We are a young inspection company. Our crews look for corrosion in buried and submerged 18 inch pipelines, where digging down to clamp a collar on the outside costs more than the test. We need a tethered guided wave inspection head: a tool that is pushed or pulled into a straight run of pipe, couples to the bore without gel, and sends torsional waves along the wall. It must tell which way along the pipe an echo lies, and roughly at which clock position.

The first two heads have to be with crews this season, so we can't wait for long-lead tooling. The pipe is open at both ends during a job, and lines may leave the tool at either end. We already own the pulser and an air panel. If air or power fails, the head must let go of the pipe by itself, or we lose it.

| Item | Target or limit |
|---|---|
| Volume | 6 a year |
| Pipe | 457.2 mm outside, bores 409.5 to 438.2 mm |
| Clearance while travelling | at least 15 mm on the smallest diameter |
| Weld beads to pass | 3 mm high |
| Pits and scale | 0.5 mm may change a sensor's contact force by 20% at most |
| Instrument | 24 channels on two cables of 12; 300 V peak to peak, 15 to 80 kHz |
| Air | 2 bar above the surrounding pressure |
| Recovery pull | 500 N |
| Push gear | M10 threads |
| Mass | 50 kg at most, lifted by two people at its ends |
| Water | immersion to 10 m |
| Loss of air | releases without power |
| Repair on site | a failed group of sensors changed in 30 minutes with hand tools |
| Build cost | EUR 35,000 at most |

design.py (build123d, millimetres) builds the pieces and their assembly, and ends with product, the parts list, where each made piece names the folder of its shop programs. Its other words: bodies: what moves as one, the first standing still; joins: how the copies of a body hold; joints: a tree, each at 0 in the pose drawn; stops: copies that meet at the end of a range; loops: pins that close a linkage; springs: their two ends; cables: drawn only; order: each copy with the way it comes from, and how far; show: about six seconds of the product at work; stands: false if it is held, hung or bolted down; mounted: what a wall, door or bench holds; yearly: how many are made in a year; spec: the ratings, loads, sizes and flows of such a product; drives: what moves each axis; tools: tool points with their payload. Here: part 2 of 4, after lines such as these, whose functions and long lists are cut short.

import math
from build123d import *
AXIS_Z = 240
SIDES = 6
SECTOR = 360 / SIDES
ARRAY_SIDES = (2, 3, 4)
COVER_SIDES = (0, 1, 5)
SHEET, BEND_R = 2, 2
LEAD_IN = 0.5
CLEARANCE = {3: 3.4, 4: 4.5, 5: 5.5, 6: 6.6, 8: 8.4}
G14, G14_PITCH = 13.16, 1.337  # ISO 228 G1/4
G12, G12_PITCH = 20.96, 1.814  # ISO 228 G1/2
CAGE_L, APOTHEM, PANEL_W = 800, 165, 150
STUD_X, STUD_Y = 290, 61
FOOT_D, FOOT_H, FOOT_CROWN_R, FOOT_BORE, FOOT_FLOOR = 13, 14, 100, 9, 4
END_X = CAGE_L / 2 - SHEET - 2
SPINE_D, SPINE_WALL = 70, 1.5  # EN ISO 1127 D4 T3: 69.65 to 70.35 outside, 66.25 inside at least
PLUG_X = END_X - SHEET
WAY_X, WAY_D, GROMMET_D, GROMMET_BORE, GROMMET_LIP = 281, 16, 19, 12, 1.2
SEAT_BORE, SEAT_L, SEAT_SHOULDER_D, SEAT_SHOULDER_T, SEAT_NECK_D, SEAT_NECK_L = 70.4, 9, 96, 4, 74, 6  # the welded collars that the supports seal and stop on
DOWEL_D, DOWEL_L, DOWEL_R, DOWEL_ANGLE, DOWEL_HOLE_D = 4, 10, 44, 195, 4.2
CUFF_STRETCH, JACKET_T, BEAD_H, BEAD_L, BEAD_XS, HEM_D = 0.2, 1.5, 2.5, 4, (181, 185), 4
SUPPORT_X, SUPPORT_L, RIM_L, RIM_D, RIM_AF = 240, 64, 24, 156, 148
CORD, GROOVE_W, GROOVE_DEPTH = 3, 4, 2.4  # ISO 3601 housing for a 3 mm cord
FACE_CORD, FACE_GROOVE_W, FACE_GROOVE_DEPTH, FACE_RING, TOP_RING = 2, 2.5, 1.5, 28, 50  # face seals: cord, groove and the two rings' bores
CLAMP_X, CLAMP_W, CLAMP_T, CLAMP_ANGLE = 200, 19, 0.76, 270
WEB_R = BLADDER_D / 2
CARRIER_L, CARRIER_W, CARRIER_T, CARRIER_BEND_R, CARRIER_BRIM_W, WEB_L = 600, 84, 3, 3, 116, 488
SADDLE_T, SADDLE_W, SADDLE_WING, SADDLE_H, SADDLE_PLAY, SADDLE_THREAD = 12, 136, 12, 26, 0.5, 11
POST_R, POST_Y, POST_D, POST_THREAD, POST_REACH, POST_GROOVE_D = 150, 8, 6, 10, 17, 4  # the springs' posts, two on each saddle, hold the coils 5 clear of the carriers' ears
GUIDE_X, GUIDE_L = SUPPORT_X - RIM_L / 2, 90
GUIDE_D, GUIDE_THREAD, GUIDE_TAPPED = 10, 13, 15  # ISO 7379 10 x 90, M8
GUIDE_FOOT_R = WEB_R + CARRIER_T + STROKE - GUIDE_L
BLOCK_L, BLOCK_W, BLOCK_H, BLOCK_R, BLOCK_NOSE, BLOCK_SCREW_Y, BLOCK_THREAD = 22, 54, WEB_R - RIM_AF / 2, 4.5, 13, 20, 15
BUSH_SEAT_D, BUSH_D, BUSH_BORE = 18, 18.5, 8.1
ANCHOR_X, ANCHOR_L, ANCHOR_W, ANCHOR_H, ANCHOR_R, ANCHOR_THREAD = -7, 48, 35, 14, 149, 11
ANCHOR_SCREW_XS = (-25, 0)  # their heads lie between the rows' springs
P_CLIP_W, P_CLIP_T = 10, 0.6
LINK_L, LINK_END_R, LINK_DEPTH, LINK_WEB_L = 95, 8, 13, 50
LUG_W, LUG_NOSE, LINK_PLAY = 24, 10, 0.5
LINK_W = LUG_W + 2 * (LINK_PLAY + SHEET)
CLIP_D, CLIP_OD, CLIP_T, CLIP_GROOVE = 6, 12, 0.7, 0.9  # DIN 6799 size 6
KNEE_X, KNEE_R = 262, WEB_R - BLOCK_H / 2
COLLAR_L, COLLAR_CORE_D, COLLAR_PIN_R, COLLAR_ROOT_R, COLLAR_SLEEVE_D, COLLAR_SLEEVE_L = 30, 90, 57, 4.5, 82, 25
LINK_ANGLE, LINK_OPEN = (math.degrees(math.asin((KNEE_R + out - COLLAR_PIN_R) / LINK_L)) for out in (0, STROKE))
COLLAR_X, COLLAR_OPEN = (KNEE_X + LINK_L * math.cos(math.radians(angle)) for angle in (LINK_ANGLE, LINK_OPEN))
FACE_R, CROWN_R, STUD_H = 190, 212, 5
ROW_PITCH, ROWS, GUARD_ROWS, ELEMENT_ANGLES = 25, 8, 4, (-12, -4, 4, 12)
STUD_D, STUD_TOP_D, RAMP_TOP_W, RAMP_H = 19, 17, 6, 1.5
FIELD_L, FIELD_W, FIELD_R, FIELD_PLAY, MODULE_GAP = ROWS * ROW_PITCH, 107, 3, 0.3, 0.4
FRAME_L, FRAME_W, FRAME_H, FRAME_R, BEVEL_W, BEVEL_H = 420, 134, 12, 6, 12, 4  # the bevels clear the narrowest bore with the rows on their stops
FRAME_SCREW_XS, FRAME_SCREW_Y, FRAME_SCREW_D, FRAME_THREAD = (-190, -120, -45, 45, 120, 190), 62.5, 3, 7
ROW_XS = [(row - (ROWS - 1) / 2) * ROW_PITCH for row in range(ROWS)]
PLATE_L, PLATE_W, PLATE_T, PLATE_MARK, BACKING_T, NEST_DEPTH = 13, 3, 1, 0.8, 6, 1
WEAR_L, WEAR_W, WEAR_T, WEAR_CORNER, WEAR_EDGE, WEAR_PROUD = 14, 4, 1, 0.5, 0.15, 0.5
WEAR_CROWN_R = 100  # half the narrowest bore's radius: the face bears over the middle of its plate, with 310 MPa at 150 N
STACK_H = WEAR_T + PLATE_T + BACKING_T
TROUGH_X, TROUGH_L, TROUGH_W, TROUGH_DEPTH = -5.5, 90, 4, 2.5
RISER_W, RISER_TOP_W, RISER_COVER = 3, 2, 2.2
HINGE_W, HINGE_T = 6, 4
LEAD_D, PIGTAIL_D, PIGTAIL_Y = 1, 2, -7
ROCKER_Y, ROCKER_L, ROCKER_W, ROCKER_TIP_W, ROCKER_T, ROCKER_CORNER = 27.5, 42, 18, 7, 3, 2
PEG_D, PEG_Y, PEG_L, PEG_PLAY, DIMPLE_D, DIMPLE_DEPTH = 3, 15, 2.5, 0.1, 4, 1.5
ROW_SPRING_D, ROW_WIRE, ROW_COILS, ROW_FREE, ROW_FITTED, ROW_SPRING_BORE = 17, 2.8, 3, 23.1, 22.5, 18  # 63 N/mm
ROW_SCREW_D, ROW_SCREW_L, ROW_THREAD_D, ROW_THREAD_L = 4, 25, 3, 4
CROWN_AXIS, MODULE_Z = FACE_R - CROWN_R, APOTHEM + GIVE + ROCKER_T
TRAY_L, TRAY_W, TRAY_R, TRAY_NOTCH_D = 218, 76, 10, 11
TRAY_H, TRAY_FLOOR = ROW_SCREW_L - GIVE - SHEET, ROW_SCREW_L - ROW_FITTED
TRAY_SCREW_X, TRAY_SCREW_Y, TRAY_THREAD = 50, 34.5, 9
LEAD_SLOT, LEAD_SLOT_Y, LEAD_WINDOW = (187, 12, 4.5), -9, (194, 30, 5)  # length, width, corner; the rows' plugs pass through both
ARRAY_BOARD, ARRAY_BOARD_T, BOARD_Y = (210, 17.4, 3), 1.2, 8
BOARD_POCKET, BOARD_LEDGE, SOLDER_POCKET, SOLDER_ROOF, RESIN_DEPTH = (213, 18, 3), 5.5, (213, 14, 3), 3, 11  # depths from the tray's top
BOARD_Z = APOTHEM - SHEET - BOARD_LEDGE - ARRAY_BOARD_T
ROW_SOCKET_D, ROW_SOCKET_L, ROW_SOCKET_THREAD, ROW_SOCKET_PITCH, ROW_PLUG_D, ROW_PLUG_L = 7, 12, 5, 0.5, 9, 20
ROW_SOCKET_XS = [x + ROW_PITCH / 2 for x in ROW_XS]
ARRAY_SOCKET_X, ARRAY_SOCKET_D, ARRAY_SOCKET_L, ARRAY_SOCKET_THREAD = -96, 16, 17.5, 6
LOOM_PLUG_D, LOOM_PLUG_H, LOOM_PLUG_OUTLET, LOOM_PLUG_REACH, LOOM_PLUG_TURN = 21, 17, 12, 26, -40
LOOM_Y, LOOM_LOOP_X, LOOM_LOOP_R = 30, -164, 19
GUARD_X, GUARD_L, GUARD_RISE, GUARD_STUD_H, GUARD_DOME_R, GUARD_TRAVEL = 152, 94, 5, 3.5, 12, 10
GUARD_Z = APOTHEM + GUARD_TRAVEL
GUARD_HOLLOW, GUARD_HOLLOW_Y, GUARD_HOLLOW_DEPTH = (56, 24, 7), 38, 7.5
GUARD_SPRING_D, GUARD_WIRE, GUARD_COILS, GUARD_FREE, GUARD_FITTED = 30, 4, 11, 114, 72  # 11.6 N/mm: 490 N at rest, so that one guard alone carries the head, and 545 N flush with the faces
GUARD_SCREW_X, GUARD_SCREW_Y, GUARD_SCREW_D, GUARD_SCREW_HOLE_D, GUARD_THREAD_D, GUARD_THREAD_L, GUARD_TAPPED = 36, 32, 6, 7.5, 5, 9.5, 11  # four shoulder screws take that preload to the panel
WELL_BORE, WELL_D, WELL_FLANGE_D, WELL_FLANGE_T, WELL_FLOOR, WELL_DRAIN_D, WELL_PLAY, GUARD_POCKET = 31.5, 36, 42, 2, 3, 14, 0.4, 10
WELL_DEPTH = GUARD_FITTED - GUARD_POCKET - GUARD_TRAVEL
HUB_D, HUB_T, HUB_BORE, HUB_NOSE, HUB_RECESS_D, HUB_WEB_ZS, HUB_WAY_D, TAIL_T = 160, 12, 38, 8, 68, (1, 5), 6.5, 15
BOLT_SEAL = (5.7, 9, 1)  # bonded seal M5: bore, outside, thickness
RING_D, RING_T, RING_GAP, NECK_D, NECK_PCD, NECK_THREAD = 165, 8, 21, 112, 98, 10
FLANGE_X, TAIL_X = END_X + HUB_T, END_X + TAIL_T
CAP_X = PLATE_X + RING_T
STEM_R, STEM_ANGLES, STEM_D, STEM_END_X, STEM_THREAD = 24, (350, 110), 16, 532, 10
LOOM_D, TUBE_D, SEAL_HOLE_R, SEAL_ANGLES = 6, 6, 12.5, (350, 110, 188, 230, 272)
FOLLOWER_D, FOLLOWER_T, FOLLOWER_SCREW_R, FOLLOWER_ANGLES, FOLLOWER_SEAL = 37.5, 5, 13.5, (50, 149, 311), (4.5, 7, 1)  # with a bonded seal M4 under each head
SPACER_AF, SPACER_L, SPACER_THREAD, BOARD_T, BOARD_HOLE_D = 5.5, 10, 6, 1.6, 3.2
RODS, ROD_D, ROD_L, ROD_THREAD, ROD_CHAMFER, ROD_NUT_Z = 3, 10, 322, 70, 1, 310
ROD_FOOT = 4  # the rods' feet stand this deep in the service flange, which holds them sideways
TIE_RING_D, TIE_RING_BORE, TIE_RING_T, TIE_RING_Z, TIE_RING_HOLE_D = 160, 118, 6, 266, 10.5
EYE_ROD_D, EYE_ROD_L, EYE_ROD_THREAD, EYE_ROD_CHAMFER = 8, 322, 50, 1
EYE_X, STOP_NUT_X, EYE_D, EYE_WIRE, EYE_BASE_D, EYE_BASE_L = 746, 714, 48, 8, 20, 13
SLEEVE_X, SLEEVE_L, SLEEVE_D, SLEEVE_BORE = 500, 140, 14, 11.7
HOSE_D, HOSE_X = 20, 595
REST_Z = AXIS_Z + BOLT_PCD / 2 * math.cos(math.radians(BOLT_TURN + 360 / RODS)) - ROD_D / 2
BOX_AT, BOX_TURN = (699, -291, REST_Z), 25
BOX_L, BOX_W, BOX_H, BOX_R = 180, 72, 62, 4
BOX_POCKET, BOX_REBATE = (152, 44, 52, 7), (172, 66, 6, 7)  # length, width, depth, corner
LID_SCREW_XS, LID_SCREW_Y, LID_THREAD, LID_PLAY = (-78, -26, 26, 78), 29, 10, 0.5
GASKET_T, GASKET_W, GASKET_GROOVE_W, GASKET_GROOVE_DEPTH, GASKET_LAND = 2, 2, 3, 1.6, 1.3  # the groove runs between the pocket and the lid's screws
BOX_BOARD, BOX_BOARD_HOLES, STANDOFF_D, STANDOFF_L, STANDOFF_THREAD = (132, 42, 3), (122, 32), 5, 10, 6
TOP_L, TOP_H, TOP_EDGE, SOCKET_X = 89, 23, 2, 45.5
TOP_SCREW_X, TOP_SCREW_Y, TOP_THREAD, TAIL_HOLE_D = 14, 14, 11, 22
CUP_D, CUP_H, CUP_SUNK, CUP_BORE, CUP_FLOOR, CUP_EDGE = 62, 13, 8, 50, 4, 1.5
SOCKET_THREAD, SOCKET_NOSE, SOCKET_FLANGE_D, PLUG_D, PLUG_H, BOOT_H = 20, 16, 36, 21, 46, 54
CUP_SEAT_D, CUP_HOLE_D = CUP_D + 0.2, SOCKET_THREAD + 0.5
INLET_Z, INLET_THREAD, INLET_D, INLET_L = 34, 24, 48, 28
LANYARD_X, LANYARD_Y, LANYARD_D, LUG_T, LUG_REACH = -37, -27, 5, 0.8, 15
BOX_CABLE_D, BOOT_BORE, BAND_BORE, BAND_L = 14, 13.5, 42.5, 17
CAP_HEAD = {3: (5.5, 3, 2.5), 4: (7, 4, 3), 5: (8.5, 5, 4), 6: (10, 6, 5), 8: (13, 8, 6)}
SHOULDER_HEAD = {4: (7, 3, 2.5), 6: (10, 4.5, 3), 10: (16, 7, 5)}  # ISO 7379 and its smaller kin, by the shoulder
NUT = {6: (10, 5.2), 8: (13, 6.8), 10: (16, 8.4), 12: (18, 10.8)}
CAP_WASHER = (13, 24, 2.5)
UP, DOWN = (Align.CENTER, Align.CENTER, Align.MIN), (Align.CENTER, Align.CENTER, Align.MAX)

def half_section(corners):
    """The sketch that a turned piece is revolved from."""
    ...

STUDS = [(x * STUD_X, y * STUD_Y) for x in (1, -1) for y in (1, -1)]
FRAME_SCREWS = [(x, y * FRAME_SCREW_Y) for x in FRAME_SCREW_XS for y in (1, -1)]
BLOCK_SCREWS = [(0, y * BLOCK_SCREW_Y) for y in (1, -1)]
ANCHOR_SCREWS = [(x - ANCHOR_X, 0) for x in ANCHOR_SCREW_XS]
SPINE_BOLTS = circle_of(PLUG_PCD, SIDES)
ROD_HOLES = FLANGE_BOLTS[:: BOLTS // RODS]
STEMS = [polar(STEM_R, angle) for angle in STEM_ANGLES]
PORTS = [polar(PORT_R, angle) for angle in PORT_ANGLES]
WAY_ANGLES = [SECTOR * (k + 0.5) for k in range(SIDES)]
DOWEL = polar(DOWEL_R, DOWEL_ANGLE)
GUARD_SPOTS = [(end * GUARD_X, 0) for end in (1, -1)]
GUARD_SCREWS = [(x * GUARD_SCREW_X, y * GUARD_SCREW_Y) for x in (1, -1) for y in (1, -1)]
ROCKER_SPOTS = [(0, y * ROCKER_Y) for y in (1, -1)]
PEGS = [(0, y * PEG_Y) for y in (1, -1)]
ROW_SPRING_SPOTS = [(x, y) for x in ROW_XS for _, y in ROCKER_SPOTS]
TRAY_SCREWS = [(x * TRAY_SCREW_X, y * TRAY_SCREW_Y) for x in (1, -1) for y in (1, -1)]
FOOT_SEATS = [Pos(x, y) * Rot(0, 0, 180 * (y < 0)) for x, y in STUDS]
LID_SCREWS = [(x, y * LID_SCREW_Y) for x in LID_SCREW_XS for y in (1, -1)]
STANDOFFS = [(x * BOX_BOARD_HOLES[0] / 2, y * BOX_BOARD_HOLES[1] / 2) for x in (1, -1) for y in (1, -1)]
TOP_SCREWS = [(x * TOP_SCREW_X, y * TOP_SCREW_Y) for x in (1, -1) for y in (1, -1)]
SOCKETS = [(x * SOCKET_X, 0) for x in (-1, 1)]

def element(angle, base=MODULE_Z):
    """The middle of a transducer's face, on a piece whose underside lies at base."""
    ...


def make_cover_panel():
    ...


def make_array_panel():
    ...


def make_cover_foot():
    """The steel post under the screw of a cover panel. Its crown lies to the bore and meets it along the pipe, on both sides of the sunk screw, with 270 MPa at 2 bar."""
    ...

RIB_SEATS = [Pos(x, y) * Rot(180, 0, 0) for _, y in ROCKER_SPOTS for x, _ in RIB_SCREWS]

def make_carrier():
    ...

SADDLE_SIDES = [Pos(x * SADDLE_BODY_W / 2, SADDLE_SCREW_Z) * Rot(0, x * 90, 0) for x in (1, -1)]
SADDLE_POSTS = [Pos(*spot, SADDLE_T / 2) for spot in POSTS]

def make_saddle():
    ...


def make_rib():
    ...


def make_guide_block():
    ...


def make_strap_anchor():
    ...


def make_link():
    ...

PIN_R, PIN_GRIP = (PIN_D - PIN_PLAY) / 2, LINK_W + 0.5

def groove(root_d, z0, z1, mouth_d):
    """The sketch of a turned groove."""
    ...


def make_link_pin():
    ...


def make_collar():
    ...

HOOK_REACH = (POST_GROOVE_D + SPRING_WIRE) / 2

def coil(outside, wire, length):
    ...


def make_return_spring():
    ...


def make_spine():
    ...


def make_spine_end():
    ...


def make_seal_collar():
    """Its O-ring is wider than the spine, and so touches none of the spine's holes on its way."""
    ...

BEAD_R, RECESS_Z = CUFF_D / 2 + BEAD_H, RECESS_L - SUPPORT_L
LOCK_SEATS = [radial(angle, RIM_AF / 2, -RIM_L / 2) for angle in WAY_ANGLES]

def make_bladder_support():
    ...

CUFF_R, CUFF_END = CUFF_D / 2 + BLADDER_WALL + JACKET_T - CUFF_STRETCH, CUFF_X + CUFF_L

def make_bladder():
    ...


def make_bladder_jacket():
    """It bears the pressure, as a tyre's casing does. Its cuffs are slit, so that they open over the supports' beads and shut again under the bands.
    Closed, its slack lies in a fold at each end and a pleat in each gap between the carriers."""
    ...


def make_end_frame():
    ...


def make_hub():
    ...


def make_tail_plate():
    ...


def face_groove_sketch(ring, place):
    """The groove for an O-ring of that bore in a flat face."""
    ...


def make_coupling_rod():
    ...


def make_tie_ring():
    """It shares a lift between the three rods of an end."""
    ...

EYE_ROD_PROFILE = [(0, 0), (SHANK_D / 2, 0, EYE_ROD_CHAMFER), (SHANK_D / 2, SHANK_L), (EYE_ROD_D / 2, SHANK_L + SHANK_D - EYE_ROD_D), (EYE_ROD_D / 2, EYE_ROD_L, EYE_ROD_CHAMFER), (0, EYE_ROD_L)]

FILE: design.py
def make_eye_rod():
    with BuildPart() as rod:
        revolve(half_section(EYE_ROD_PROFILE), Axis.Z)
    return rod.part


# ---- Arrays
def plan_sketch(length, width, play=0, x=0):
    with BuildSketch() as plan:
        with Locations((x, 0)):
            RectangleRounded(length + 2 * play, width + 2 * play, FIELD_R + play)
    return plan.sketch


def frame_windows():
    return [plan_sketch(FIELD_L, FIELD_W, FIELD_PLAY), *[plan_sketch(GUARD_L, FIELD_W, FIELD_PLAY, x) for x, _ in GUARD_SPOTS]]


def make_array_frame():
    with BuildPart() as frame:
        with BuildSketch(Plane.YZ):
            with BuildLine():
                Polyline((0, 0), (FRAME_W / 2, 0), (FRAME_W / 2, FRAME_H - BEVEL_H), (FRAME_W / 2 - BEVEL_W, FRAME_H), (0, FRAME_H))
                mirror(about=Plane.YZ)
            make_face()
        extrude(amount=FRAME_L / 2, both=True)
        with BuildSketch():
            RectangleRounded(FRAME_L, FRAME_W, FRAME_R)
        extrude(amount=FRAME_H, mode=Mode.INTERSECT)
        for window in frame_windows():
            extrude(window, FRAME_H, mode=Mode.SUBTRACT)
        with Locations(*FRAME_SCREWS):
            Hole(FRAME_SCREW_D / 2, FRAME_THREAD)
    return frame.part


def tray_sketch():
    """The notches pass the heads of the strap anchor's screws."""
    with BuildSketch() as tray:
        RectangleRounded(TRAY_L, TRAY_W, TRAY_R)
        with Locations(*[(x, CARRIER_T - CARRIER_W / 2) for x in ANCHOR_SCREW_XS]):
            Circle(TRAY_NOTCH_D / 2, mode=Mode.SUBTRACT)
    return tray.sketch


def tray_pocket_sketch(sizes, spot=(0, BOARD_Y), depth=0):
    with BuildSketch(Plane.XY.offset(-depth)) as pocket:
        with Locations(spot):
            RectangleRounded(*sizes)
    return pocket.sketch


def lead_slot_sketch():
    """Off the middle, so that a row fits one way round only, and all plates shear the same way."""
    return tray_pocket_sketch(LEAD_SLOT, (TROUGH_X, LEAD_SLOT_Y))


def make_array_tray():
    with BuildPart() as tray:
        extrude(tray_sketch(), -TRAY_H)
        with Locations(*ROW_SPRING_SPOTS):
            CounterBoreHole(CLEARANCE[ROW_SCREW_D] / 2, ROW_SPRING_BORE / 2, TRAY_H - TRAY_FLOOR)
        extrude(lead_slot_sketch(), -TRAY_H, mode=Mode.SUBTRACT)
        for sizes, depth in ((BOARD_POCKET, BOARD_LEDGE), (SOLDER_POCKET, SOLDER_ROOF)):
            extrude(tray_pocket_sketch(sizes, depth=depth), -TRAY_H, mode=Mode.SUBTRACT)
        with Locations(*TRAY_SCREWS):
            Hole(3 / 2, TRAY_THREAD)
    return tray.part


def make_array_board():
    with BuildPart() as board:
        with BuildSketch():
            RectangleRounded(*ARRAY_BOARD)
        extrude(amount=ARRAY_BOARD_T)
    return board.part


def make_board_potting():
    """The upturned tray is its mould: the board lies on the pocket's ledge, and the resin is poured under vacuum until it stands 4 over it, round the sockets."""
    under = -BOARD_LEDGE - ARRAY_BOARD_T
    with BuildPart() as resin:
        extrude(tray_pocket_sketch(SOLDER_POCKET, depth=SOLDER_ROOF), SOLDER_ROOF - BOARD_LEDGE)
        extrude(tray_pocket_sketch(BOARD_POCKET, depth=BOARD_LEDGE), BOARD_LEDGE - RESIN_DEPTH)
        with Locations((0, BOARD_Y, under)):
            add(make_array_board(), mode=Mode.SUBTRACT)
        for xs, d in (([ARRAY_SOCKET_X], ARRAY_SOCKET_D), (ROW_SOCKET_XS, ROW_SOCKET_D)):
            with Locations(*[(x, BOARD_Y, under) for x in xs]):
                Cylinder(d / 2, RESIN_DEPTH, align=DOWN, mode=Mode.SUBTRACT)
    return resin.part


def crown_sketch(radius, base=MODULE_Z):
    """The section of an array's curved bed."""
    with BuildSketch(Plane.YZ) as bed:
        with Locations((0, CROWN_AXIS - base)):
            Circle(radius)
        Rectangle(FIELD_W, CROWN_R, align=(Align.CENTER, Align.MIN), mode=Mode.INTERSECT)
    return bed.sketch


def wear_sketch(plane=Plane.XY):
    with BuildSketch(plane) as face:
        RectangleRounded(WEAR_W, WEAR_L, WEAR_CORNER)
    return face.sketch


def element_stud():
    """It rises in a ramp fore and aft to just under the wear face."""
    top, foot = -WEAR_PROUD, -STUD_H - 1
    with BuildPart() as stud:
        with Locations((0, 0, top)):
            Cone(STUD_D / 2, STUD_TOP_D / 2, top - foot, align=DOWN)
        with BuildSketch(Plane.XZ):
            half = [(STUD_D / 2 + 1, foot), (STUD_D / 2 + 1, top - RAMP_H), (RAMP_TOP_W / 2, top)]
            Polygon(*half, *[(-x, z) for x, z in reversed(half)], align=None)
        extrude(amount=STUD_D, both=True, mode=Mode.INTERSECT)
    return stud.part


def element_pocket():
    """The backing stands in a nest in its floor, and the wear face corks its mouth."""
    with BuildPart() as pocket:
        extrude(wear_sketch(), NEST_DEPTH - STACK_H)
        Box(PLATE_W, PLATE_L, STACK_H, align=DOWN)
    return pocket.part


ELEMENT_SEATS = [element(angle) for angle in ELEMENT_ANGLES]
LEAD_TOPS = [(seat * Pos(-PLATE_W / 2, 0, -WEAR_T - PLATE_T)).position for seat in ELEMENT_SEATS]
LEAD_FEET = [Vector(TROUGH_X, top.Y, TROUGH_DEPTH / 2) for top in LEAD_TOPS]


def lead_ways():
    """A trough along a module's underside, and a riser from it to the side of each pocket."""
    with BuildPart() as ways:
        with BuildSketch():
            with Locations((TROUGH_X, 0)):
                SlotOverall(TROUGH_L + TROUGH_W, TROUGH_W, rotation=90)
        extrude(amount=TROUGH_DEPTH)
        for top in LEAD_TOPS:
            roof = top.Z + WEAR_T + PLATE_T - RISER_COVER
            with BuildSketch(Plane.XZ.offset(-top.Y)):
                Polygon((TROUGH_X, 0), (top.X, 0), (top.X, roof), (top.X - RISER_TOP_W, roof), (TROUGH_X - 1, TROUGH_DEPTH), align=None)
            extrude(amount=RISER_W / 2, both=True)
    return ways.part


def dimples():
    """Room for the tips of a row's screws."""
    with BuildPart() as room:
        with Locations(*ROCKER_SPOTS):
            Cylinder(DIMPLE_D / 2, DIMPLE_DEPTH, align=UP)
    return room.part


def pockets():
    with BuildPart() as four:
        with Locations(*ELEMENT_SEATS):
            add(element_pocket())
    return four.part


def make_module():
    """The body of one row of four elements. It bends at a groove in its middle, so that its two rockers lie to any of the bores."""
    with BuildPart() as module:
        extrude(crown_sketch(CROWN_R - STUD_H), ROW_PITCH / 2, both=True)
        extrude(plan_sketch(ROW_PITCH - MODULE_GAP, FIELD_W), FACE_R - MODULE_Z, mode=Mode.INTERSECT)
        with Locations(*ELEMENT_SEATS):
            add(element_stud())
        with BuildSketch(Plane.YZ):
            with Locations((0, HINGE_T)):
                SlotOverall(FACE_R - MODULE_Z, HINGE_W, rotation=90, align=(Align.MIN, Align.CENTER))
        extrude(amount=ROW_PITCH, both=True, mode=Mode.SUBTRACT)
        for hollow in (pockets(), lead_ways(), dimples()):
            add(hollow, mode=Mode.SUBTRACT)
        with Locations(*ROCKER_SPOTS), Locations(*PEGS):
            Cylinder(PEG_D / 2, PEG_L, align=DOWN)
    return module.part


def make_element_potting():
    """The module is its mould. With the stacks glued in, the row lies face down, and the resin is poured under vacuum into the trough until it stands level with the underside."""
    with BuildPart() as resin:
        add(lead_ways())
        for seat in ELEMENT_SEATS:
            extrude(wear_sketch(Plane(seat * Pos(0, 0, -WEAR_T))), WEAR_T + NEST_DEPTH - STACK_H)
        for piece, z in ((make_shear_plate(), -WEAR_T), (make_backing(), -WEAR_T - PLATE_T)):
            with Locations(*[seat * Pos(0, 0, z) for seat in ELEMENT_SEATS]):
                add(piece, mode=Mode.SUBTRACT)
    return resin.part


def rocker_sketch():
    with BuildSketch() as rocker:
        half = [(ROCKER_TIP_W / 2, -ROCKER_L / 2), (ROCKER_W / 2, -ROCKER_W / 2), (ROCKER_W / 2, ROCKER_W / 2), (ROCKER_TIP_W / 2, ROCKER_L / 2)]
        Polygon(*half, *[(-x, y) for x, y in reversed(half)], align=None)
        fillet(rocker.vertices(), ROCKER_CORNER)
        with Locations(*PEGS):
            Circle((PEG_D + PEG_PLAY) / 2, mode=Mode.SUBTRACT)
    return rocker.sketch


def make_rocker():
    """It shares its spring's force evenly between two elements."""
    with BuildPart() as rocker:
        extrude(rocker_sketch(), ROCKER_T)
        Hole(ROW_THREAD_D / 2)
    return rocker.part


def make_row_spring():
    return coil(ROW_SPRING_D, ROW_WIRE, ROW_FITTED)


GUARD_BED_R, GUARD_CENTRE_R = CROWN_R + GUARD_RISE - GUARD_STUD_H, CROWN_R + GUARD_RISE - GUARD_DOME_R
GUARD_STUDS = [Pos((row - (GUARD_ROWS - 1) / 2) * ROW_PITCH, 0) * element(angle, GUARD_Z) * Pos(0, 0, GUARD_CENTRE_R - CROWN_R) for row in range(GUARD_ROWS) for angle in ELEMENT_ANGLES]
GUARD_H, GUARD_RECESS = FACE_R + GUARD_RISE - GUARD_Z, (WELL_FLANGE_D + 2, WELL_FLANGE_T + 0.5)


def guard_hollow_sketch(side):
    with BuildSketch() as hollow:
        with Locations((0, side * GUARD_HOLLOW_Y)):
            RectangleRounded(*GUARD_HOLLOW)
    return hollow.sketch


def make_guard_pad():
    with BuildPart() as stud:
        with BuildSketch(Plane.XZ):
            Circle(GUARD_DOME_R)
            with Locations((0, GUARD_DOME_R - GUARD_STUD_H - 0.8)):
                Rectangle(GUARD_DOME_R, GUARD_DOME_R, align=Align.MIN, mode=Mode.INTERSECT)
        revolve(axis=Axis.Z)
    with BuildPart() as pad:
        extrude(crown_sketch(GUARD_BED_R, GUARD_Z), GUARD_L / 2, both=True)
        extrude(plan_sketch(GUARD_L, FIELD_W), GUARD_H, mode=Mode.INTERSECT)
        with Locations(*GUARD_STUDS):
            add(stud.part)
        with Locations(Rot(180, 0, 0)):
            CounterBoreHole(WELL_BORE / 2, GUARD_RECESS[0] / 2, GUARD_RECESS[1], GUARD_POCKET)
            with Locations(*GUARD_SCREWS):
                Hole(GUARD_THREAD_D / 2, GUARD_TAPPED)
        for side in (1, -1):
            extrude(guard_hollow_sketch(side), GUARD_HOLLOW_DEPTH, mode=Mode.SUBTRACT)
    return pad.part


def make_guard_spring():
    return coil(GUARD_SPRING_D, GUARD_WIRE, GUARD_FITTED)


WELL_END = -WELL_DEPTH - WELL_FLOOR
WELL_PROFILE = [(WELL_DRAIN_D / 2, WELL_END), (WELL_D / 2, WELL_END, 1), (WELL_D / 2, 0), (WELL_FLANGE_D / 2, 0), (WELL_FLANGE_D / 2, WELL_FLANGE_T), (WELL_BORE / 2, WELL_FLANGE_T, LEAD_IN), (WELL_BORE / 2, -WELL_DEPTH), (WELL_DRAIN_D / 2, -WELL_DEPTH)]


def make_spring_well():
    with BuildPart() as well:
        revolve(half_section(WELL_PROFILE), Axis.Z)
    return well.part


# ---- Connector box
def gasket_sketch(width, z=0):
    """A ring of that width along the middle of the gasket's groove."""
    length, breadth, _, corner = BOX_POCKET
    middle = GASKET_LAND + GASKET_GROOVE_W / 2
    with BuildSketch(Plane.XY.offset(z)) as ring:
        for edge, mode in ((middle + width / 2, Mode.ADD), (middle - width / 2, Mode.SUBTRACT)):
            RectangleRounded(length + 2 * edge, breadth + 2 * edge, corner + edge, mode=mode)
    return ring.sketch


def make_box_body():
    with BuildPart() as body:
        with BuildSketch():
            RectangleRounded(BOX_L, BOX_W, BOX_R)
        extrude(amount=BOX_H)
        for length, width, depth, corner in (BOX_POCKET, BOX_REBATE):
            with BuildSketch():
                RectangleRounded(length, width, corner)
            extrude(amount=depth, mode=Mode.SUBTRACT)
        extrude(gasket_sketch(GASKET_GROOVE_W, BOX_REBATE[2]), GASKET_GROOVE_DEPTH, mode=Mode.SUBTRACT)
        with Locations(*[(x, y, BOX_REBATE[2]) for x, y in LID_SCREWS]):
            Hole(3 / 2, LID_THREAD)
        with Locations(*SOCKETS):
            Hole(TAIL_HOLE_D / 2)
            with Locations(*TOP_SCREWS):
                Hole(CLEARANCE[4] / 2)
        with Locations(Plane.YZ.offset(BOX_L / 2) * Pos(0, INLET_Z)):
            Hole(INLET_THREAD / 2, (BOX_L - BOX_POCKET[0]) / 2 + 1)
    return body.part


def make_box_top():
    with BuildPart() as top:
        with BuildSketch():
            RectangleRounded(TOP_L, BOX_W, BOX_R)
        extrude(amount=TOP_H)
        chamfer(top.edges().group_by(Axis.Z)[-1], TOP_EDGE)
        with Locations((0, 0, TOP_H)):
            CounterBoreHole(SOCKET_THREAD / 2, CUP_SEAT_D / 2, CUP_SUNK)
            with Locations((LANYARD_X, LANYARD_Y)):
                Hole(4 / 2, TOP_THREAD)
        with Locations(*TOP_SCREWS):
            Hole(4 / 2, TOP_THREAD)
        extrude(face_groove_sketch(TOP_RING, Pos(0, 0, 0)), FACE_GROOVE_DEPTH, mode=Mode.SUBTRACT)
        extrude(face_groove_sketch(FACE_RING, Pos(0, 0, TOP_H - CUP_SUNK)), -FACE_GROOVE_DEPTH, mode=Mode.SUBTRACT)
    return top.part


CUP_PROFILE = [(CUP_HOLE_D / 2, 0), (CUP_D / 2, 0, LEAD_IN), (CUP_D / 2, CUP_H, CUP_EDGE), (CUP_BORE / 2, CUP_H, CUP_EDGE), (CUP_BORE / 2, CUP_FLOOR), (CUP_HOLE_D / 2, CUP_FLOOR)]


def make_socket_cup():
    with BuildPart() as cup:
        revolve(half_section(CUP_PROFILE), Axis.Z)
    return cup.part


def lid_sketch():
    with BuildSketch() as lid:
        RectangleRounded(BOX_REBATE[0] - 2 * LID_PLAY, BOX_REBATE[1] - 2 * LID_PLAY, BOX_REBATE[3])
        with Locations(*LID_SCREWS):
            Circle(CLEARANCE[3] / 2, mode=Mode.SUBTRACT)
    return lid.sketch


def make_box_lid():
    with BuildPart() as lid:
        extrude(lid_sketch(), SHEET)
    return lid.part


def make_box_gasket():
    with BuildPart() as gasket:
        extrude(gasket_sketch(GASKET_W), GASKET_T)
    return gasket.part


def make_box_board():
    with BuildPart() as board:
        with BuildSketch():
            RectangleRounded(*BOX_BOARD)
            with Locations(*STANDOFFS):
                Circle(BOARD_HOLE_D / 2, mode=Mode.SUBTRACT)
        extrude(amount=BOARD_T)
    return board.part


# ---- Bought parts
def hexagon(across_flats, z, bore=0):
    with BuildSketch(Plane.XY.offset(z)) as flats:
        RegularPolygon(across_flats / 2, 6, major_radius=False)
        if bore:
            Circle(bore / 2, mode=Mode.SUBTRACT)
    return flats.sketch


def turned(*corners):
    with BuildPart() as part:
        revolve(half_section(corners), Axis.Z)
    return part.part


def sleeve(bore, outside, length):
    return turned((bore / 2, 0), (outside / 2, 0), (outside / 2, length), (bore / 2, length))


def slab(*sizes):
    with BuildPart() as block:
        Box(*sizes, align=DOWN)
    return block.part


def make_backing():
    return slab(PLATE_W, PLATE_L, BACKING_T)


def make_shear_plate():
    """The cut corner shows which way it is poled; on every element it lies on the lead's side, toward the row's pigtail."""
    with BuildPart() as plate:
        Box(PLATE_W, PLATE_L, PLATE_T, align=DOWN)
        chamfer(plate.edges().filter_by(Axis.Z).group_by(Axis.Y)[0].sort_by(Axis.X)[0], PLATE_MARK)
    return plate.part


def make_wear_face():
    with BuildPart() as face:
        extrude(wear_sketch(), -WEAR_T)
        with Locations((0, 0, -WEAR_CROWN_R)):
            Sphere(WEAR_CROWN_R, rotation=(90, 0, 0), mode=Mode.INTERSECT)
        chamfer(face.faces().filter_by(GeomType.SPHERE)[0].edges(), WEAR_EDGE)
    return face.part


def make_dowel():
    return turned((0, 0), (DOWEL_D / 2, 0, 0.4), (DOWEL_D / 2, DOWEL_L, 0.4), (0, DOWEL_L))


def make_spring_post():
    with BuildPart() as post:
        revolve(half_section([(0, -POST_THREAD), (POST_D / 2, -POST_THREAD, LEAD_IN), (POST_D / 2, POST_REACH + 3, LEAD_IN), (0, POST_REACH + 3)]), Axis.Z)
        revolve(groove(POST_GROOVE_D, POST_REACH - 1.25, POST_REACH + 1.25, POST_D), Axis.Z, mode=Mode.SUBTRACT)
        extrude(hexagon(8, 0), 3)
    return post.part


def make_spacer():
    with BuildPart() as spacer:
        extrude(hexagon(SPACER_AF, 0), SPACER_L)
        Cylinder(3 / 2, SPACER_THREAD, align=DOWN)
        with Locations((0, 0, SPACER_L)):
            Hole(3 / 2, SPACER_THREAD)
    return spacer.part


def make_standoff():
    return turned((0, 0), (STANDOFF_D / 2, 0), (STANDOFF_D / 2, STANDOFF_L), (3 / 2, STANDOFF_L), (3 / 2, STANDOFF_L - STANDOFF_THREAD), (0, STANDOFF_L - STANDOFF_THREAD))


def make_cap_washer():
    return sleeve(*CAP_WASHER)


def make_bolt_seal():
    return sleeve(*BOLT_SEAL)


def make_follower_seal():
    return sleeve(*FOLLOWER_SEAL)


def make_knee_bush():
    return sleeve(BUSH_BORE, BUSH_D, LUG_W)


def make_array_socket():
    with BuildPart() as socket:
        revolve(half_section([(0, 0), (0, -ARRAY_SOCKET_L), (ARRAY_SOCKET_D / 2, -ARRAY_SOCKET_L, LEAD_IN), (ARRAY_SOCKET_D / 2, 0)]), Axis.Z)
        with Locations((0, ARRAY_SOCKET_D / 2 - 3, -ARRAY_SOCKET_L)):
            Box(2.4, 2.4, 4.5, align=UP, mode=Mode.SUBTRACT)
    return socket.part


def make_row_socket():
    return turned((0, 0), (0, -ROW_SOCKET_L), (ROW_SOCKET_D / 2, -ROW_SOCKET_L, LEAD_IN), (ROW_SOCKET_D / 2, 0))


def make_row_plug():
    end, nut = -ROW_PLUG_L, -ROW_PLUG_L / 2
    return turned((0, -ROW_SOCKET_THREAD), (0, end + 4), (PIGTAIL_D / 2, end + 4), (PIGTAIL_D / 2, end), (PIGTAIL_D, end), (ROW_SOCKET_D / 2, nut), (ROW_PLUG_D / 2, nut), (ROW_PLUG_D / 2, 0), (ROW_SOCKET_D / 2, 0),
                  (ROW_SOCKET_D / 2, -ROW_SOCKET_THREAD))


def make_loom_plug():
    with BuildPart() as plug:
        revolve(half_section([(0, -LOOM_PLUG_H), (9, -LOOM_PLUG_H, 1), (9, -7), (LOOM_PLUG_D / 2, -7), (LOOM_PLUG_D / 2, 0, LEAD_IN), (ARRAY_SOCKET_D / 2, 0), (ARRAY_SOCKET_D / 2, -ARRAY_SOCKET_THREAD), (0, -ARRAY_SOCKET_THREAD)]), Axis.Z)
        with Locations((0, ARRAY_SOCKET_D / 2 - 3, -ARRAY_SOCKET_THREAD)):
            Box(2, 2, 4, align=UP)
        with BuildSketch(Plane.YZ):
            with Locations((0, -LOOM_PLUG_OUTLET)):
                Circle(LOOM_D / 2 + 1.5)
        extrude(amount=-LOOM_PLUG_REACH)
    return plug.part

def make_grommet():
    """As it sits in the spine's wall, about the spine's axis."""
    with BuildPart() as grommet:
        add(sleeve(SPINE_D - 2 * (SPINE_WALL + GROMMET_LIP), SPINE_D + 2 * GROMMET_LIP, 2 * GROMMET_D).moved(Pos(0, 0, -GROMMET_D)))
        with BuildSketch(Plane.YZ):
            Circle(GROMMET_D / 2)
            Circle(GROMMET_BORE / 2, mode=Mode.SUBTRACT)
        extrude(amount=SPINE_D, mode=Mode.INTERSECT)
        with BuildPart(mode=Mode.SUBTRACT):
            Cylinder(SPINE_D / 2, 2 * GROMMET_D)
            Cylinder(SPINE_D / 2 - SPINE_WALL, 2 * GROMMET_D, mode=Mode.SUBTRACT)
            Cylinder(WAY_D / 2, 2 * SPINE_D, rotation=(0, 90, 0), mode=Mode.SUBTRACT)
    return grommet.part


def make_rod_sleeve():
    return sleeve(SLEEVE_BORE, SLEEVE_D, SLEEVE_L)


def make_rib_screw():
    with BuildPart() as screw:
        revolve(half_section([(0, -12), (2, -12, 0.4), (2, -2.48), (4.48, 0), (0, 0)]), Axis.Z)
        extrude(hexagon(2.5, 0), -1.8, mode=Mode.SUBTRACT)
    return screw.part


def make_inlet_band():
    return sleeve(BAND_BORE, INLET_D, BAND_L)


def make_cap_screw(d, length):
    head, high, key = CAP_HEAD[d]
    with BuildPart() as screw:
        revolve(half_section([(0, -length), (d / 2, -length, d / 10), (d / 2, 0), (head / 2, 0), (head / 2, high, d / 12), (0, high)]), Axis.Z)
        extrude(hexagon(key, high), -0.55 * high, mode=Mode.SUBTRACT)
    return screw.part


def make_pan_screw(length):
    with BuildPart() as screw:
        revolve(half_section([(0, -length), (1.5, -length, 0.3), (1.5, 0), (2.8, 0), (2.8, 2.4, 1.2), (0, 2.4)]), Axis.Z)
        with Locations((0, 0, 2.4)):
            Box(2.8, 0.6, 1.5, align=DOWN, mode=Mode.SUBTRACT)
            Box(0.6, 2.8, 1.5, align=DOWN, mode=Mode.SUBTRACT)
    return screw.part


def make_nut(d):
    flats, high = NUT[d]
    with BuildPart() as nut:
        extrude(hexagon(flats, 0), high)
        revolve(half_section([(d / 2, 0), (0.6 * flats, 0, 0.1 * flats), (0.6 * flats, high, 0.1 * flats), (d / 2, high)]), Axis.Z, mode=Mode.INTERSECT)
    return nut.part


def make_lock_nut(d):
    flats, high = NUT[d]
    with BuildPart() as nut:
        add(make_nut(d))
        revolve(half_section([(d / 2, high), (0.47 * flats, high), (0.4 * flats, high + 0.3 * d), (d / 2, high + 0.3 * d)]), Axis.Z)
    return nut.part


def make_dome_nut():
    with BuildPart() as nut:
        Cylinder(3.8, 10, align=UP)
        fillet(nut.edges().sort_by(Axis.Z)[-1], 3.6)
        extrude(hexagon(8, 0), 4)
        Cylinder(5 / 2, 7.5, align=UP, mode=Mode.SUBTRACT)
    return nut.part


def make_clip():
    with BuildPart() as clip:
        with BuildSketch():
            Circle(CLIP_OD / 2)
            Circle(CLIP_D / 2, mode=Mode.SUBTRACT)
            Rectangle(CLIP_OD, 0.88 * CLIP_D, align=(Align.MIN, Align.CENTER), mode=Mode.SUBTRACT)
        extrude(amount=CLIP_T)
    return clip.part


def make_o_ring(bore, cord=CORD):
    with BuildPart() as ring:
        Torus((bore + cord) / 2, cord / 2)
    return ring.part


def make_shoulder_screw(d, length, thread_d, thread_length):
    """Its shoulder stands on z = 0."""
    (head, high, key), shank = SHOULDER_HEAD[d], d / 2 - 0.025
    with BuildPart() as screw:
        revolve(half_section([(0, -thread_length), (thread_d / 2, -thread_length, thread_d / 10), (thread_d / 2, 0), (shank, 0), (shank, length), (head / 2, length), (head / 2, length + high, d / 20), (0, length + high)]), Axis.Z)
        extrude(hexagon(key, length + high), -0.55 * high, mode=Mode.SUBTRACT)
    return screw.part


def make_band_clamp():
    grip = CUFF_R - CUFF_STRETCH
    with BuildPart() as clamp:
        revolve(groove(2 * grip, -CLAMP_W / 2, CLAMP_W / 2, 2 * (grip + CLAMP_T)), Axis.Z)
        with Locations((grip + CLAMP_T / 2, 0)):
            Box(4, 16, CLAMP_W, align=(Align.MIN, Align.CENTER, Align.CENTER))
    return clamp.part


P_CLIP_REACH, P_CLIP_R = LOOM_Y - BLOCK_SCREW_Y, LOOM_D / 2 + P_CLIP_T


def make_loom_clip():
    with BuildPart() as clip:
        with BuildSketch(Plane.YZ):
            with Locations((-P_CLIP_W / 2, 0)):
                Rectangle(P_CLIP_REACH + P_CLIP_W / 2, 2 * P_CLIP_T, align=Align.MIN)
            with Locations((P_CLIP_REACH, P_CLIP_R + P_CLIP_T / 2)):
                Circle(P_CLIP_R)
                Circle(LOOM_D / 2, mode=Mode.SUBTRACT)
        extrude(amount=P_CLIP_W / 2, both=True)
        Hole(CLEARANCE[5] / 2)
    return clip.part


LUG_R = LANYARD_D / 2 + LUG_T


def make_lanyard_lug():
    with BuildPart() as lug:
        with BuildSketch():
            Circle(4.5)
            Rectangle(LANYARD_D, LUG_REACH / 2, align=(Align.CENTER, Align.MIN))
            Circle(CLEARANCE[4] / 2, mode=Mode.SUBTRACT)
        extrude(amount=LUG_T)
        with BuildSketch(Plane.XZ.offset(-LUG_REACH)):
            with Locations((0, LUG_R + LUG_T / 4)):
                Circle(LUG_R)
                Circle(LANYARD_D / 2, mode=Mode.SUBTRACT)
        extrude(amount=0.6 * LUG_REACH)
    return lug.part


def make_port_fitting(bore):
    with BuildPart() as fitting:
        revolve(half_section([(bore / 2, -8), (G14 / 2, -8, LEAD_IN), (G14 / 2, 0), (6.5, 0), (6.5, 18, 1), (bore / 2, 18)]), Axis.Z)
        extrude(hexagon(17, 0, bore + 1), 7)
    return fitting.part


def make_blanking_plug():
    with BuildPart() as plug:
        Cylinder(G14 / 2, 8, align=DOWN)
        extrude(hexagon(17, 0), 6)
    return plug.part


STEM_L = STEM_END_X - CAP_X


def make_air_stem():
    with BuildPart() as stem:
        revolve(half_section([(TUBE_D / 2, -STEM_THREAD), (G14 / 2, -STEM_THREAD, LEAD_IN), (G14 / 2, 0), (STEM_D / 2, 0), (STEM_D / 2, STEM_L), (G14 / 2, STEM_L), (G14 / 2, STEM_L + 8, LEAD_IN), (TUBE_D / 2, STEM_L + 8)]), Axis.Z)
    return stem.part


COUPLER_L, TEE_L, LINE_D = 38, 62, 8


def make_coupler():
    with BuildPart() as coupler:
        Cylinder(6.5, COUPLER_L, align=UP)
        extrude(hexagon(16, 0), 14)
        with Locations(Plane.XY.rotated((180, 0, 0))):
            CounterBoreHole(LINE_D / 2, G14 / 2, 9)
    return coupler.part


def make_y_fitting():
    with BuildPart() as fitting:
        Cylinder(6.5, TEE_L - 20, align=UP)
        extrude(hexagon(16, 0), 14)
        with BuildSketch(Plane.XY.offset(TEE_L - 26)):
            SlotCenterToCenter(14, 15)
        extrude(amount=14)
        with Locations((7, 0, TEE_L), (-7, 0, TEE_L)):
            Cylinder(6.5, 12, align=DOWN)
            Hole(LINE_D / 2, 23)
        with Locations(Plane.XY.rotated((180, 0, 0))):
            CounterBoreHole(LINE_D / 2, G14 / 2, 9, TEE_L - 16)
    return fitting.part


HOSE_STEM_L = HOSE_X - TAIL_X


def make_hose_stem():
    with BuildPart() as stem:
        revolve(half_section([(TUBE_D / 2, -14), (G12 / 2, -14, 1), (G12 / 2, 0), (11, 0), (11, HOSE_STEM_L - 45), (13, HOSE_STEM_L - 43), (13, HOSE_STEM_L, 1), (TUBE_D / 2, HOSE_STEM_L)]), Axis.Z)
        extrude(hexagon(27, 0, TUBE_D + 1), 12)
    return stem.part


def make_gland():
    with BuildPart() as gland:
        revolve(half_section([(5, -8), (8, -8), (8, 0), (7.6, 0), (7.6, 5.5), (10.6, 5.5), (10.6, 25, 3), (5, 25)]), Axis.Z)
        extrude(hexagon(19, 0, 12), 3.5)
    return gland.part


def make_eye_nut():
    with BuildPart() as eye:
        with Locations((0, 0, EYE_BASE_L + EYE_D / 2 - EYE_WIRE + 1)):
            Torus((EYE_D - EYE_WIRE) / 2, EYE_WIRE / 2, rotation=(90, 0, 0))
        Cylinder(EYE_BASE_D / 2, EYE_BASE_L, align=UP)
        Cylinder(EYE_ROD_D / 2, EYE_BASE_L - 2, align=UP, mode=Mode.SUBTRACT)
    return eye.part


def face_sealed(body):
    """A bulkhead socket with the groove for its O-ring under the flange."""
    with BuildPart() as socket:
        add(body)
        extrude(face_groove_sketch(FACE_RING, Pos(0, 0, 0)), FACE_GROOVE_DEPTH, mode=Mode.SUBTRACT)
    return socket.part


def make_socket():
    return face_sealed(turned((5, -18), (SOCKET_THREAD / 2, -18, 1), (SOCKET_THREAD / 2, 0), (SOCKET_FLANGE_D / 2, 0), (SOCKET_FLANGE_D / 2, 3, LEAD_IN), (SOCKET_NOSE / 2, 3), (SOCKET_NOSE / 2, 13, LEAD_IN), (0, 13), (0, -14), (5, -14)))


def make_plug():
    return turned((SOCKET_NOSE / 2, 0), (PLUG_D / 2, 0, LEAD_IN), (PLUG_D / 2, 22), (PLUG_D / 2 - 1, 23), (PLUG_D / 2 - 1, 26), (PLUG_D / 2, 27), (PLUG_D / 2, PLUG_H), (BOX_CABLE_D / 2, PLUG_H), (BOX_CABLE_D / 2, PLUG_H + 8), (0, PLUG_H + 8), (0, 11), (SOCKET_NOSE / 2, 11))


def make_boot():
    return turned((BOOT_BORE / 2, 0), (PLUG_D / 2, 0), (PLUG_D / 2, 14), (8.5, BOOT_H), (BOOT_BORE / 2, BOOT_H))


def make_inlet():
    return face_sealed(turned((7, -13), (INLET_THREAD / 2, -13, 1), (INLET_THREAD / 2, 0), (INLET_D / 2, 0), (INLET_D / 2, 5), (INLET_D / 2 - 2, 5), (INLET_D / 2 - 2, INLET_L, 2), (15, INLET_L), (15, INLET_L + 12, 1),
                              (0, INLET_L + 12), (0, -9), (7, -9)))


def make_head_plug():
    with BuildPart() as plug:
        revolve(half_section([(15, 0), (22, 0), (22, 62), (11, 62), (9, 90), (5, 90), (5, 80), (0, 80), (0, 13), (15, 13)]), Axis.Z)
        outer = plug.edges().filter_by(GeomType.CIRCLE).group_by(SortBy.RADIUS)[-1].sort_by(Axis.Z)
        fillet(outer[-1], 10)
    return plug.part


# ---- Places
HEAD = Pos(0, 0, AXIS_Z)
ENDS = [Rot(0, 0, 0), Rot(0, 0, 180)]
BOX = Pos(BOX_AT) * Rot(0, 0, BOX_TURN)
FLIP = Rot(180, 0, 0)


def side(k):
    """The frame of petal k: x along the pipe, z outward."""
    return HEAD * Rot(k * SECTOR, 0, 0)


def axial(x, end=0):
    """A place on the head's axis with z toward that end, and x up."""
    return HEAD * ENDS[end] * Location(Plane((x, 0, 0), x_dir=(0, 0, 1), z_dir=(1, 0, 0)))


STATIONS = [side(k) * end for k in range(SIDES) for end in ENDS]
CARRIERS = [side(k) * Pos(0, 0, WEB_R) for k in range(SIDES)]
BLOCKS = [station * Pos(GUIDE_X, 0, WEB_R) for station in STATIONS]
LOOM_CLIPS = [BLOCKS[2 * k] * Pos(0, BLOCK_SCREW_Y, CARRIER_T) for k in ARRAY_SIDES]
BLOCK_SCREW_PLACES = [place * Pos(x, y, CARRIER_T + 2 * P_CLIP_T * (y > 0 and n / 2 in ARRAY_SIDES)) for n, place in enumerate(BLOCKS) for x, y in BLOCK_SCREWS]
SADDLES = [station * Pos(STUD_X, 0, APOTHEM - SHEET) * Location(Plane.YZ) for station in STATIONS]
ANCHORS = [side(k) * Pos(ANCHOR_X, -CARRIER_W / 2, ANCHOR_R) * Rot(-90, 0, 0) for k in range(SIDES)]
LINKS = [station * Pos(COLLAR_X, 0, COLLAR_PIN_R) * Rot(0, LINK_ANGLE, 180) for station in STATIONS]
PINS = [link * Pos(x, LINK_W / 2, 0) * Rot(90, 0, 0) for link in LINKS for x in (0, LINK_L)]
SPRINGS = [station * Pos(STUD_X + SADDLE_T / 2 + POST_REACH, POST_Y, POST_R) * Rot(-90 - SECTOR / 2, 0, 0) * Pos(0, 0, -HOOK_REACH) * Rot(0, 0, 90) for station in STATIONS]
STUD_PLACES = [side(k) * Pos(x, y, APOTHEM) for k in ARRAY_SIDES for x, y in STUDS]
FEET = [side(k) * Pos(0, 0, APOTHEM) * seat for k in COVER_SIDES for seat in FOOT_SEATS]
MODULES = [side(k) * Pos(x, 0, MODULE_Z) for k in ARRAY_SIDES for x in ROW_XS]
ELEMENTS = [module * seat for module in MODULES for seat in ELEMENT_SEATS]
ROCKERS = [module * Pos(*spot, -ROCKER_T) for module in MODULES for spot in ROCKER_SPOTS]
ROW_SPRINGS = [rocker * Pos(0, 0, -ROW_FITTED) for rocker in ROCKERS]
TRAYS = [side(k) * Pos(0, 0, APOTHEM - SHEET) for k in ARRAY_SIDES]
GUARDS = [side(k) * Pos(*spot, GUARD_Z) for k in ARRAY_SIDES for spot in GUARD_SPOTS]
GUARD_SPRINGS = [guard * Pos(0, 0, GUARD_POCKET - GUARD_FITTED) for guard in GUARDS]
ARRAY_BOARDS = [side(k) * Pos(0, BOARD_Y, BOARD_Z) for k in ARRAY_SIDES]
ROW_SOCKETS = [board * Pos(x, 0) for board in ARRAY_BOARDS for x in ROW_SOCKET_XS]
ROW_PLUGS = [place * Pos(0, 0, ROW_SOCKET_THREAD - ROW_SOCKET_L) for place in ROW_SOCKETS]
ARRAY_SOCKETS = [board * Pos(ARRAY_SOCKET_X, 0) * Rot(0, 0, LOOM_PLUG_TURN) for board in ARRAY_BOARDS]
LOOM_PLUGS = [place * Pos(0, 0, ARRAY_SOCKET_THREAD - ARRAY_SOCKET_L) for place in ARRAY_SOCKETS]
HUB_WEB = axial(END_X + HUB_WEB_ZS[1])
SUPPORTS = [axial(SUPPORT_X, end) for end in (0, 1)]
SEATS = [place * Pos(0, 0, RECESS_Z) for place in SUPPORTS]
JUNCTION = axial(FLANGE_X + SPACER_L)
ROD_FACES = [axial(FLANGE_X + RING_T - ROD_FOOT), axial(END_X, 1)]
ROD_PLACES = [face * Pos(spot) for face in ROD_FACES for spot in ROD_HOLES]
ROD_NUTS = [place * Pos(0, 0, TIE_RING_Z + TIE_RING_T) for place in ROD_PLACES] + [place * Pos(0, 0, ROD_NUT_Z) for place in ROD_PLACES[:RODS]]
LOOM_WAYS, TUBE_WAYS = [WAY_ANGLES[k] for k in ARRAY_SIDES], [WAY_ANGLES[0], WAY_ANGLES[-1]]
GROMMETS = [axial(WAY_X) * Rot(0, 0, angle) for angle in LOOM_WAYS + TUBE_WAYS] + [axial(WAY_X, 1) * Rot(0, 0, TUBE_WAYS[0])]
COUPLER, Y_FITTING = axial(STEM_END_X) * Pos(STEMS[0]), axial(STEM_END_X) * Pos(STEMS[1]) * Rot(0, 0, 90)
TOPS = [BOX * Pos(x, y, BOX_H) for x, y in SOCKETS]
LUGS = [top * Pos(LANYARD_X, LANYARD_Y, TOP_H) for top in TOPS]
SOCKET_PLACES = [top * Pos(0, 0, TOP_H - CUP_SUNK + CUP_FLOOR) for top in TOPS]
LID = BOX * Pos(0, 0, BOX_REBATE[2] - SHEET)
INLET = BOX * Pos(BOX_L / 2, 0, INLET_Z) * Rot(0, 90, 0)
FREE_PLUGS = [BOX * Pos(x, -260, PLUG_D / 2 - REST_Z) * Rot(-90, 0, 0) for x in (340, 410)]  # the cables' ends for the instrument
PLUGS = [place * Pos(0, 0, 3) for place in SOCKET_PLACES] + FREE_PLUGS

if __name__ == "__main__":
    cover_panel, array_panel, carrier, guide_block, strap_anchor = make_cover_panel(), make_array_panel(), make_carrier(), make_guide_block(), make_strap_anchor()
    link, link_pin, collar, spring, clip, guide_pin = make_link(), make_link_pin(), make_collar(), make_return_spring(), make_clip(), make_shoulder_screw(GUIDE_D, GUIDE_L, 8, GUIDE_THREAD)
    spine_end, support, end_frame, rod, band_clamp = make_spine_end(), make_bladder_support(), make_end_frame(), make_coupling_rod(), make_band_clamp()
    array_frame, array_tray, array_board, module, guard_pad = make_array_frame(), make_array_tray(), make_array_board(), make_module(), make_guard_pad()
    rocker, row_spring, row_socket, row_plug, follower_seal = make_rocker(), make_row_spring(), make_row_socket(), make_row_plug(), make_follower_seal()
    row_screw, guard_screw = make_shoulder_screw(ROW_SCREW_D, ROW_SCREW_L, ROW_THREAD_D, ROW_THREAD_L), make_shoulder_screw(GUARD_SCREW_D, GUARD_TRAVEL + SHEET, GUARD_THREAD_D, GUARD_THREAD_L)
    backing, shear_plate, wear_face, element_potting, board_potting = make_backing(), make_shear_plate(), make_wear_face(), make_element_potting(), make_board_potting()
    guard_spring, spring_well, array_socket, cover_foot, spring_post = make_guard_spring(), make_spring_well(), make_array_socket(), make_cover_foot(), make_spring_post()
    seal_collar, dowel, spacer = make_seal_collar(), make_dowel(), make_spacer()
    box_top, socket_cup, socket, plug, boot = make_box_top(), make_socket_cup(), make_socket(), make_plug(), make_boot()
    saddle, rib, rib_screw, knee_bush, grommet, loom_plug, bolt_seal = make_saddle(), make_rib(), make_rib_screw(), make_knee_bush(), make_grommet(), make_loom_plug(), make_bolt_seal()
    m3x8, m4x10, m4x12, m4x16, m4x18, m4x40, m5x12, m5x16, m5x20, m5x25, m6x18, m8x45 = (make_cap_screw(*size) for size in ((3, 8), (4, 10), (4, 12), (4, 16), (4, 18), (4, 40), (5, 12), (5, 16), (5, 20), (5, 25), (6, 18), (8, 45)))
    m3x6, m3x10, nut6, nut10, dome_nut = make_pan_screw(6), make_pan_screw(10), make_lock_nut(6), make_lock_nut(10), make_dome_nut()
    tie_ring, tie_nut = make_tie_ring(), make_nut(ROD_D)
    standoff, loom_clip, lanyard_lug, port_fitting, air_stem = make_standoff(), make_loom_clip(), make_lanyard_lug(), make_port_fitting(TUBE_D), make_air_stem()
    spigot_ring, face_ring, top_ring = make_o_ring(75), make_o_ring(FACE_RING, FACE_CORD), make_o_ring(TOP_RING, FACE_CORD)

    assembly = Compound(children=[
        axial(0) * make_spine(),  # Spine-1
        *[axial(PLUG_X, end) * spine_end for end in (0, 1)],  # Spine end
        *[place * seal_collar for place in SEATS],  # Seal collar
        *[place * Pos(*DOWEL, -SEAT_SHOULDER_T) * dowel for place in SEATS],  # Dowel
        axial(0) * make_bladder(),  # Bladder-1
        axial(0) * make_bladder_jacket(),  # Bladder jacket-1
        *[place * support for place in SUPPORTS],  # Bladder support
        *[place * Pos(0, 0, SEAT_L / 2) * spigot_ring for place in SEATS],  # Spine O-ring
        *[place * seat * m8x45 for place in SUPPORTS for seat in LOCK_SEATS],  # Lock screw
        *[place * grommet for place in GROMMETS],  # Grommet
        *[axial(CLAMP_X, end) * Rot(0, 0, CLAMP_ANGLE) * band_clamp for end in (0, 1)],  # Band clamp
        *[SUPPORTS[end] * Pos(PORTS[port]) * port_fitting for end, port in ((0, 0), (0, 1), (1, 0))],  # Port fitting
        SUPPORTS[1] * Pos(PORTS[1]) * make_blanking_plug(),  # Blanking plug-1
        *[station * Pos(GUIDE_X, 0, GUIDE_FOOT_R) * guide_pin for station in STATIONS],  # Guide pin
        *[axial(COLLAR_X, end) * collar for end in (0, 1)],  # Collar
        *[place * link for place in LINKS],  # Link
        *[place * link_pin for place in PINS],  # Link pin
        *[place * Pos(0, 0, PIN_GRIP) * Rot(0, 0, -90) * clip for place in PINS],  # Pin clip
        *[place * spring for place in SPRINGS],  # Return spring
        *[place * carrier for place in CARRIERS],  # Carrier
        *[place * guide_block for place in BLOCKS],  # Guide block
        *[station * Pos(KNEE_X, LUG_W / 2, KNEE_R) * Rot(90, 0, 0) * knee_bush for station in STATIONS],  # Knee bush
        *[place * loom_clip for place in LOOM_CLIPS],  # Loom clip
        *[place * m5x16 for place in BLOCK_SCREW_PLACES],  # Block screw
        *[place * strap_anchor for place in ANCHORS],  # Strap anchor
        *[place * Pos(x, y, CARRIER_T) * m4x12 for place in ANCHORS for x, y in ANCHOR_SCREWS],  # Anchor screw
        *[CARRIERS[k] * Pos(*spot, CARRIER_T) * Rot(90, 0, 0) * rib for k in ARRAY_SIDES for spot in ROCKER_SPOTS],  # Rib
        *[CARRIERS[k] * seat * rib_screw for k in ARRAY_SIDES for seat in RIB_SEATS],  # Rib screw
        *[place * saddle for place in SADDLES],  # Saddle
        *[place * seat * Pos(0, 0, CARRIER_T) * m5x12 for place in SADDLES for seat in SADDLE_SIDES],  # Saddle screw
        *[place * seat * spring_post for place in SADDLES for seat in SADDLE_POSTS],  # Spring post
        *[place * Pos(0, 0, -SHEET - SADDLE_WING) * FLIP * m5x20 for place in STUD_PLACES],  # Panel stud
        *[side(k) * Pos(0, 0, APOTHEM) * cover_panel for k in COVER_SIDES],  # Cover panel
        *[side(k) * Pos(0, 0, APOTHEM) * array_panel for k in ARRAY_SIDES],  # Array panel
        *[place * cover_foot for place in FEET],  # Cover foot
        *[place * Pos(0, 0, FOOT_FLOOR) * m5x16 for place in FEET],  # Foot screw
        *[place * dome_nut for place in STUD_PLACES],  # Dome nut
        *[side(k) * Pos(0, 0, APOTHEM) * array_frame for k in ARRAY_SIDES],  # Array frame
        *[side(k) * Pos(x, y, APOTHEM - SHEET) * FLIP * m3x8 for k in ARRAY_SIDES for x, y in FRAME_SCREWS],  # Frame screw
        *[place * array_tray for place in TRAYS],  # Array tray
        *[place * Pos(*spot, SHEET) * m3x10 for place in TRAYS for spot in TRAY_SCREWS],  # Tray screw
        *[place * array_board for place in ARRAY_BOARDS],  # Array board
        *[place * board_potting for place in TRAYS],  # Board potting
        *[place * row_socket for place in ROW_SOCKETS],  # Row socket
        *[place * row_plug for place in ROW_PLUGS],  # Row plug
        *[place * array_socket for place in ARRAY_SOCKETS],  # Array socket
        *[place * loom_plug for place in LOOM_PLUGS],  # Loom plug
        *[place * module for place in MODULES],  # Module
        *[place * Pos(0, 0, -WEAR_T - PLATE_T) * backing for place in ELEMENTS],  # Backing
        *[place * Pos(0, 0, -WEAR_T) * shear_plate for place in ELEMENTS],  # Shear plate
        *[place * wear_face for place in ELEMENTS],  # Wear face
        *[place * element_potting for place in MODULES],  # Element potting
        *[place * rocker for place in ROCKERS],  # Rocker
        *[place * row_spring for place in ROW_SPRINGS],  # Row spring
        *[place * FLIP * row_screw for place in ROCKERS],  # Row screw
        *[place * guard_pad for place in GUARDS],  # Guard pad
        *[place * Pos(spot) * FLIP * guard_screw for place in GUARDS for spot in GUARD_SCREWS],  # Guard screw
        *[place * guard_spring for place in GUARD_SPRINGS],  # Guard spring
        *[place * Pos(0, 0, -GUARD_TRAVEL) * spring_well for place in GUARDS],  # Spring well
        *[axial(PLUG_X, end) * end_frame for end in (0, 1)],  # End frame
        axial(END_X) * make_hub(),  # Hub-1
        axial(END_X, 1) * make_tail_plate(),  # Tail plate-1
        *[axial(FLANGE_X) * Pos(spot) * bolt_seal for spot in SPINE_BOLTS],  # Bolt seal
        *[face * Pos(spot) * m5x25 for face in (axial(FLANGE_X + BOLT_SEAL[2]), axial(TAIL_X, 1)) for spot in SPINE_BOLTS],  # Spine bolt
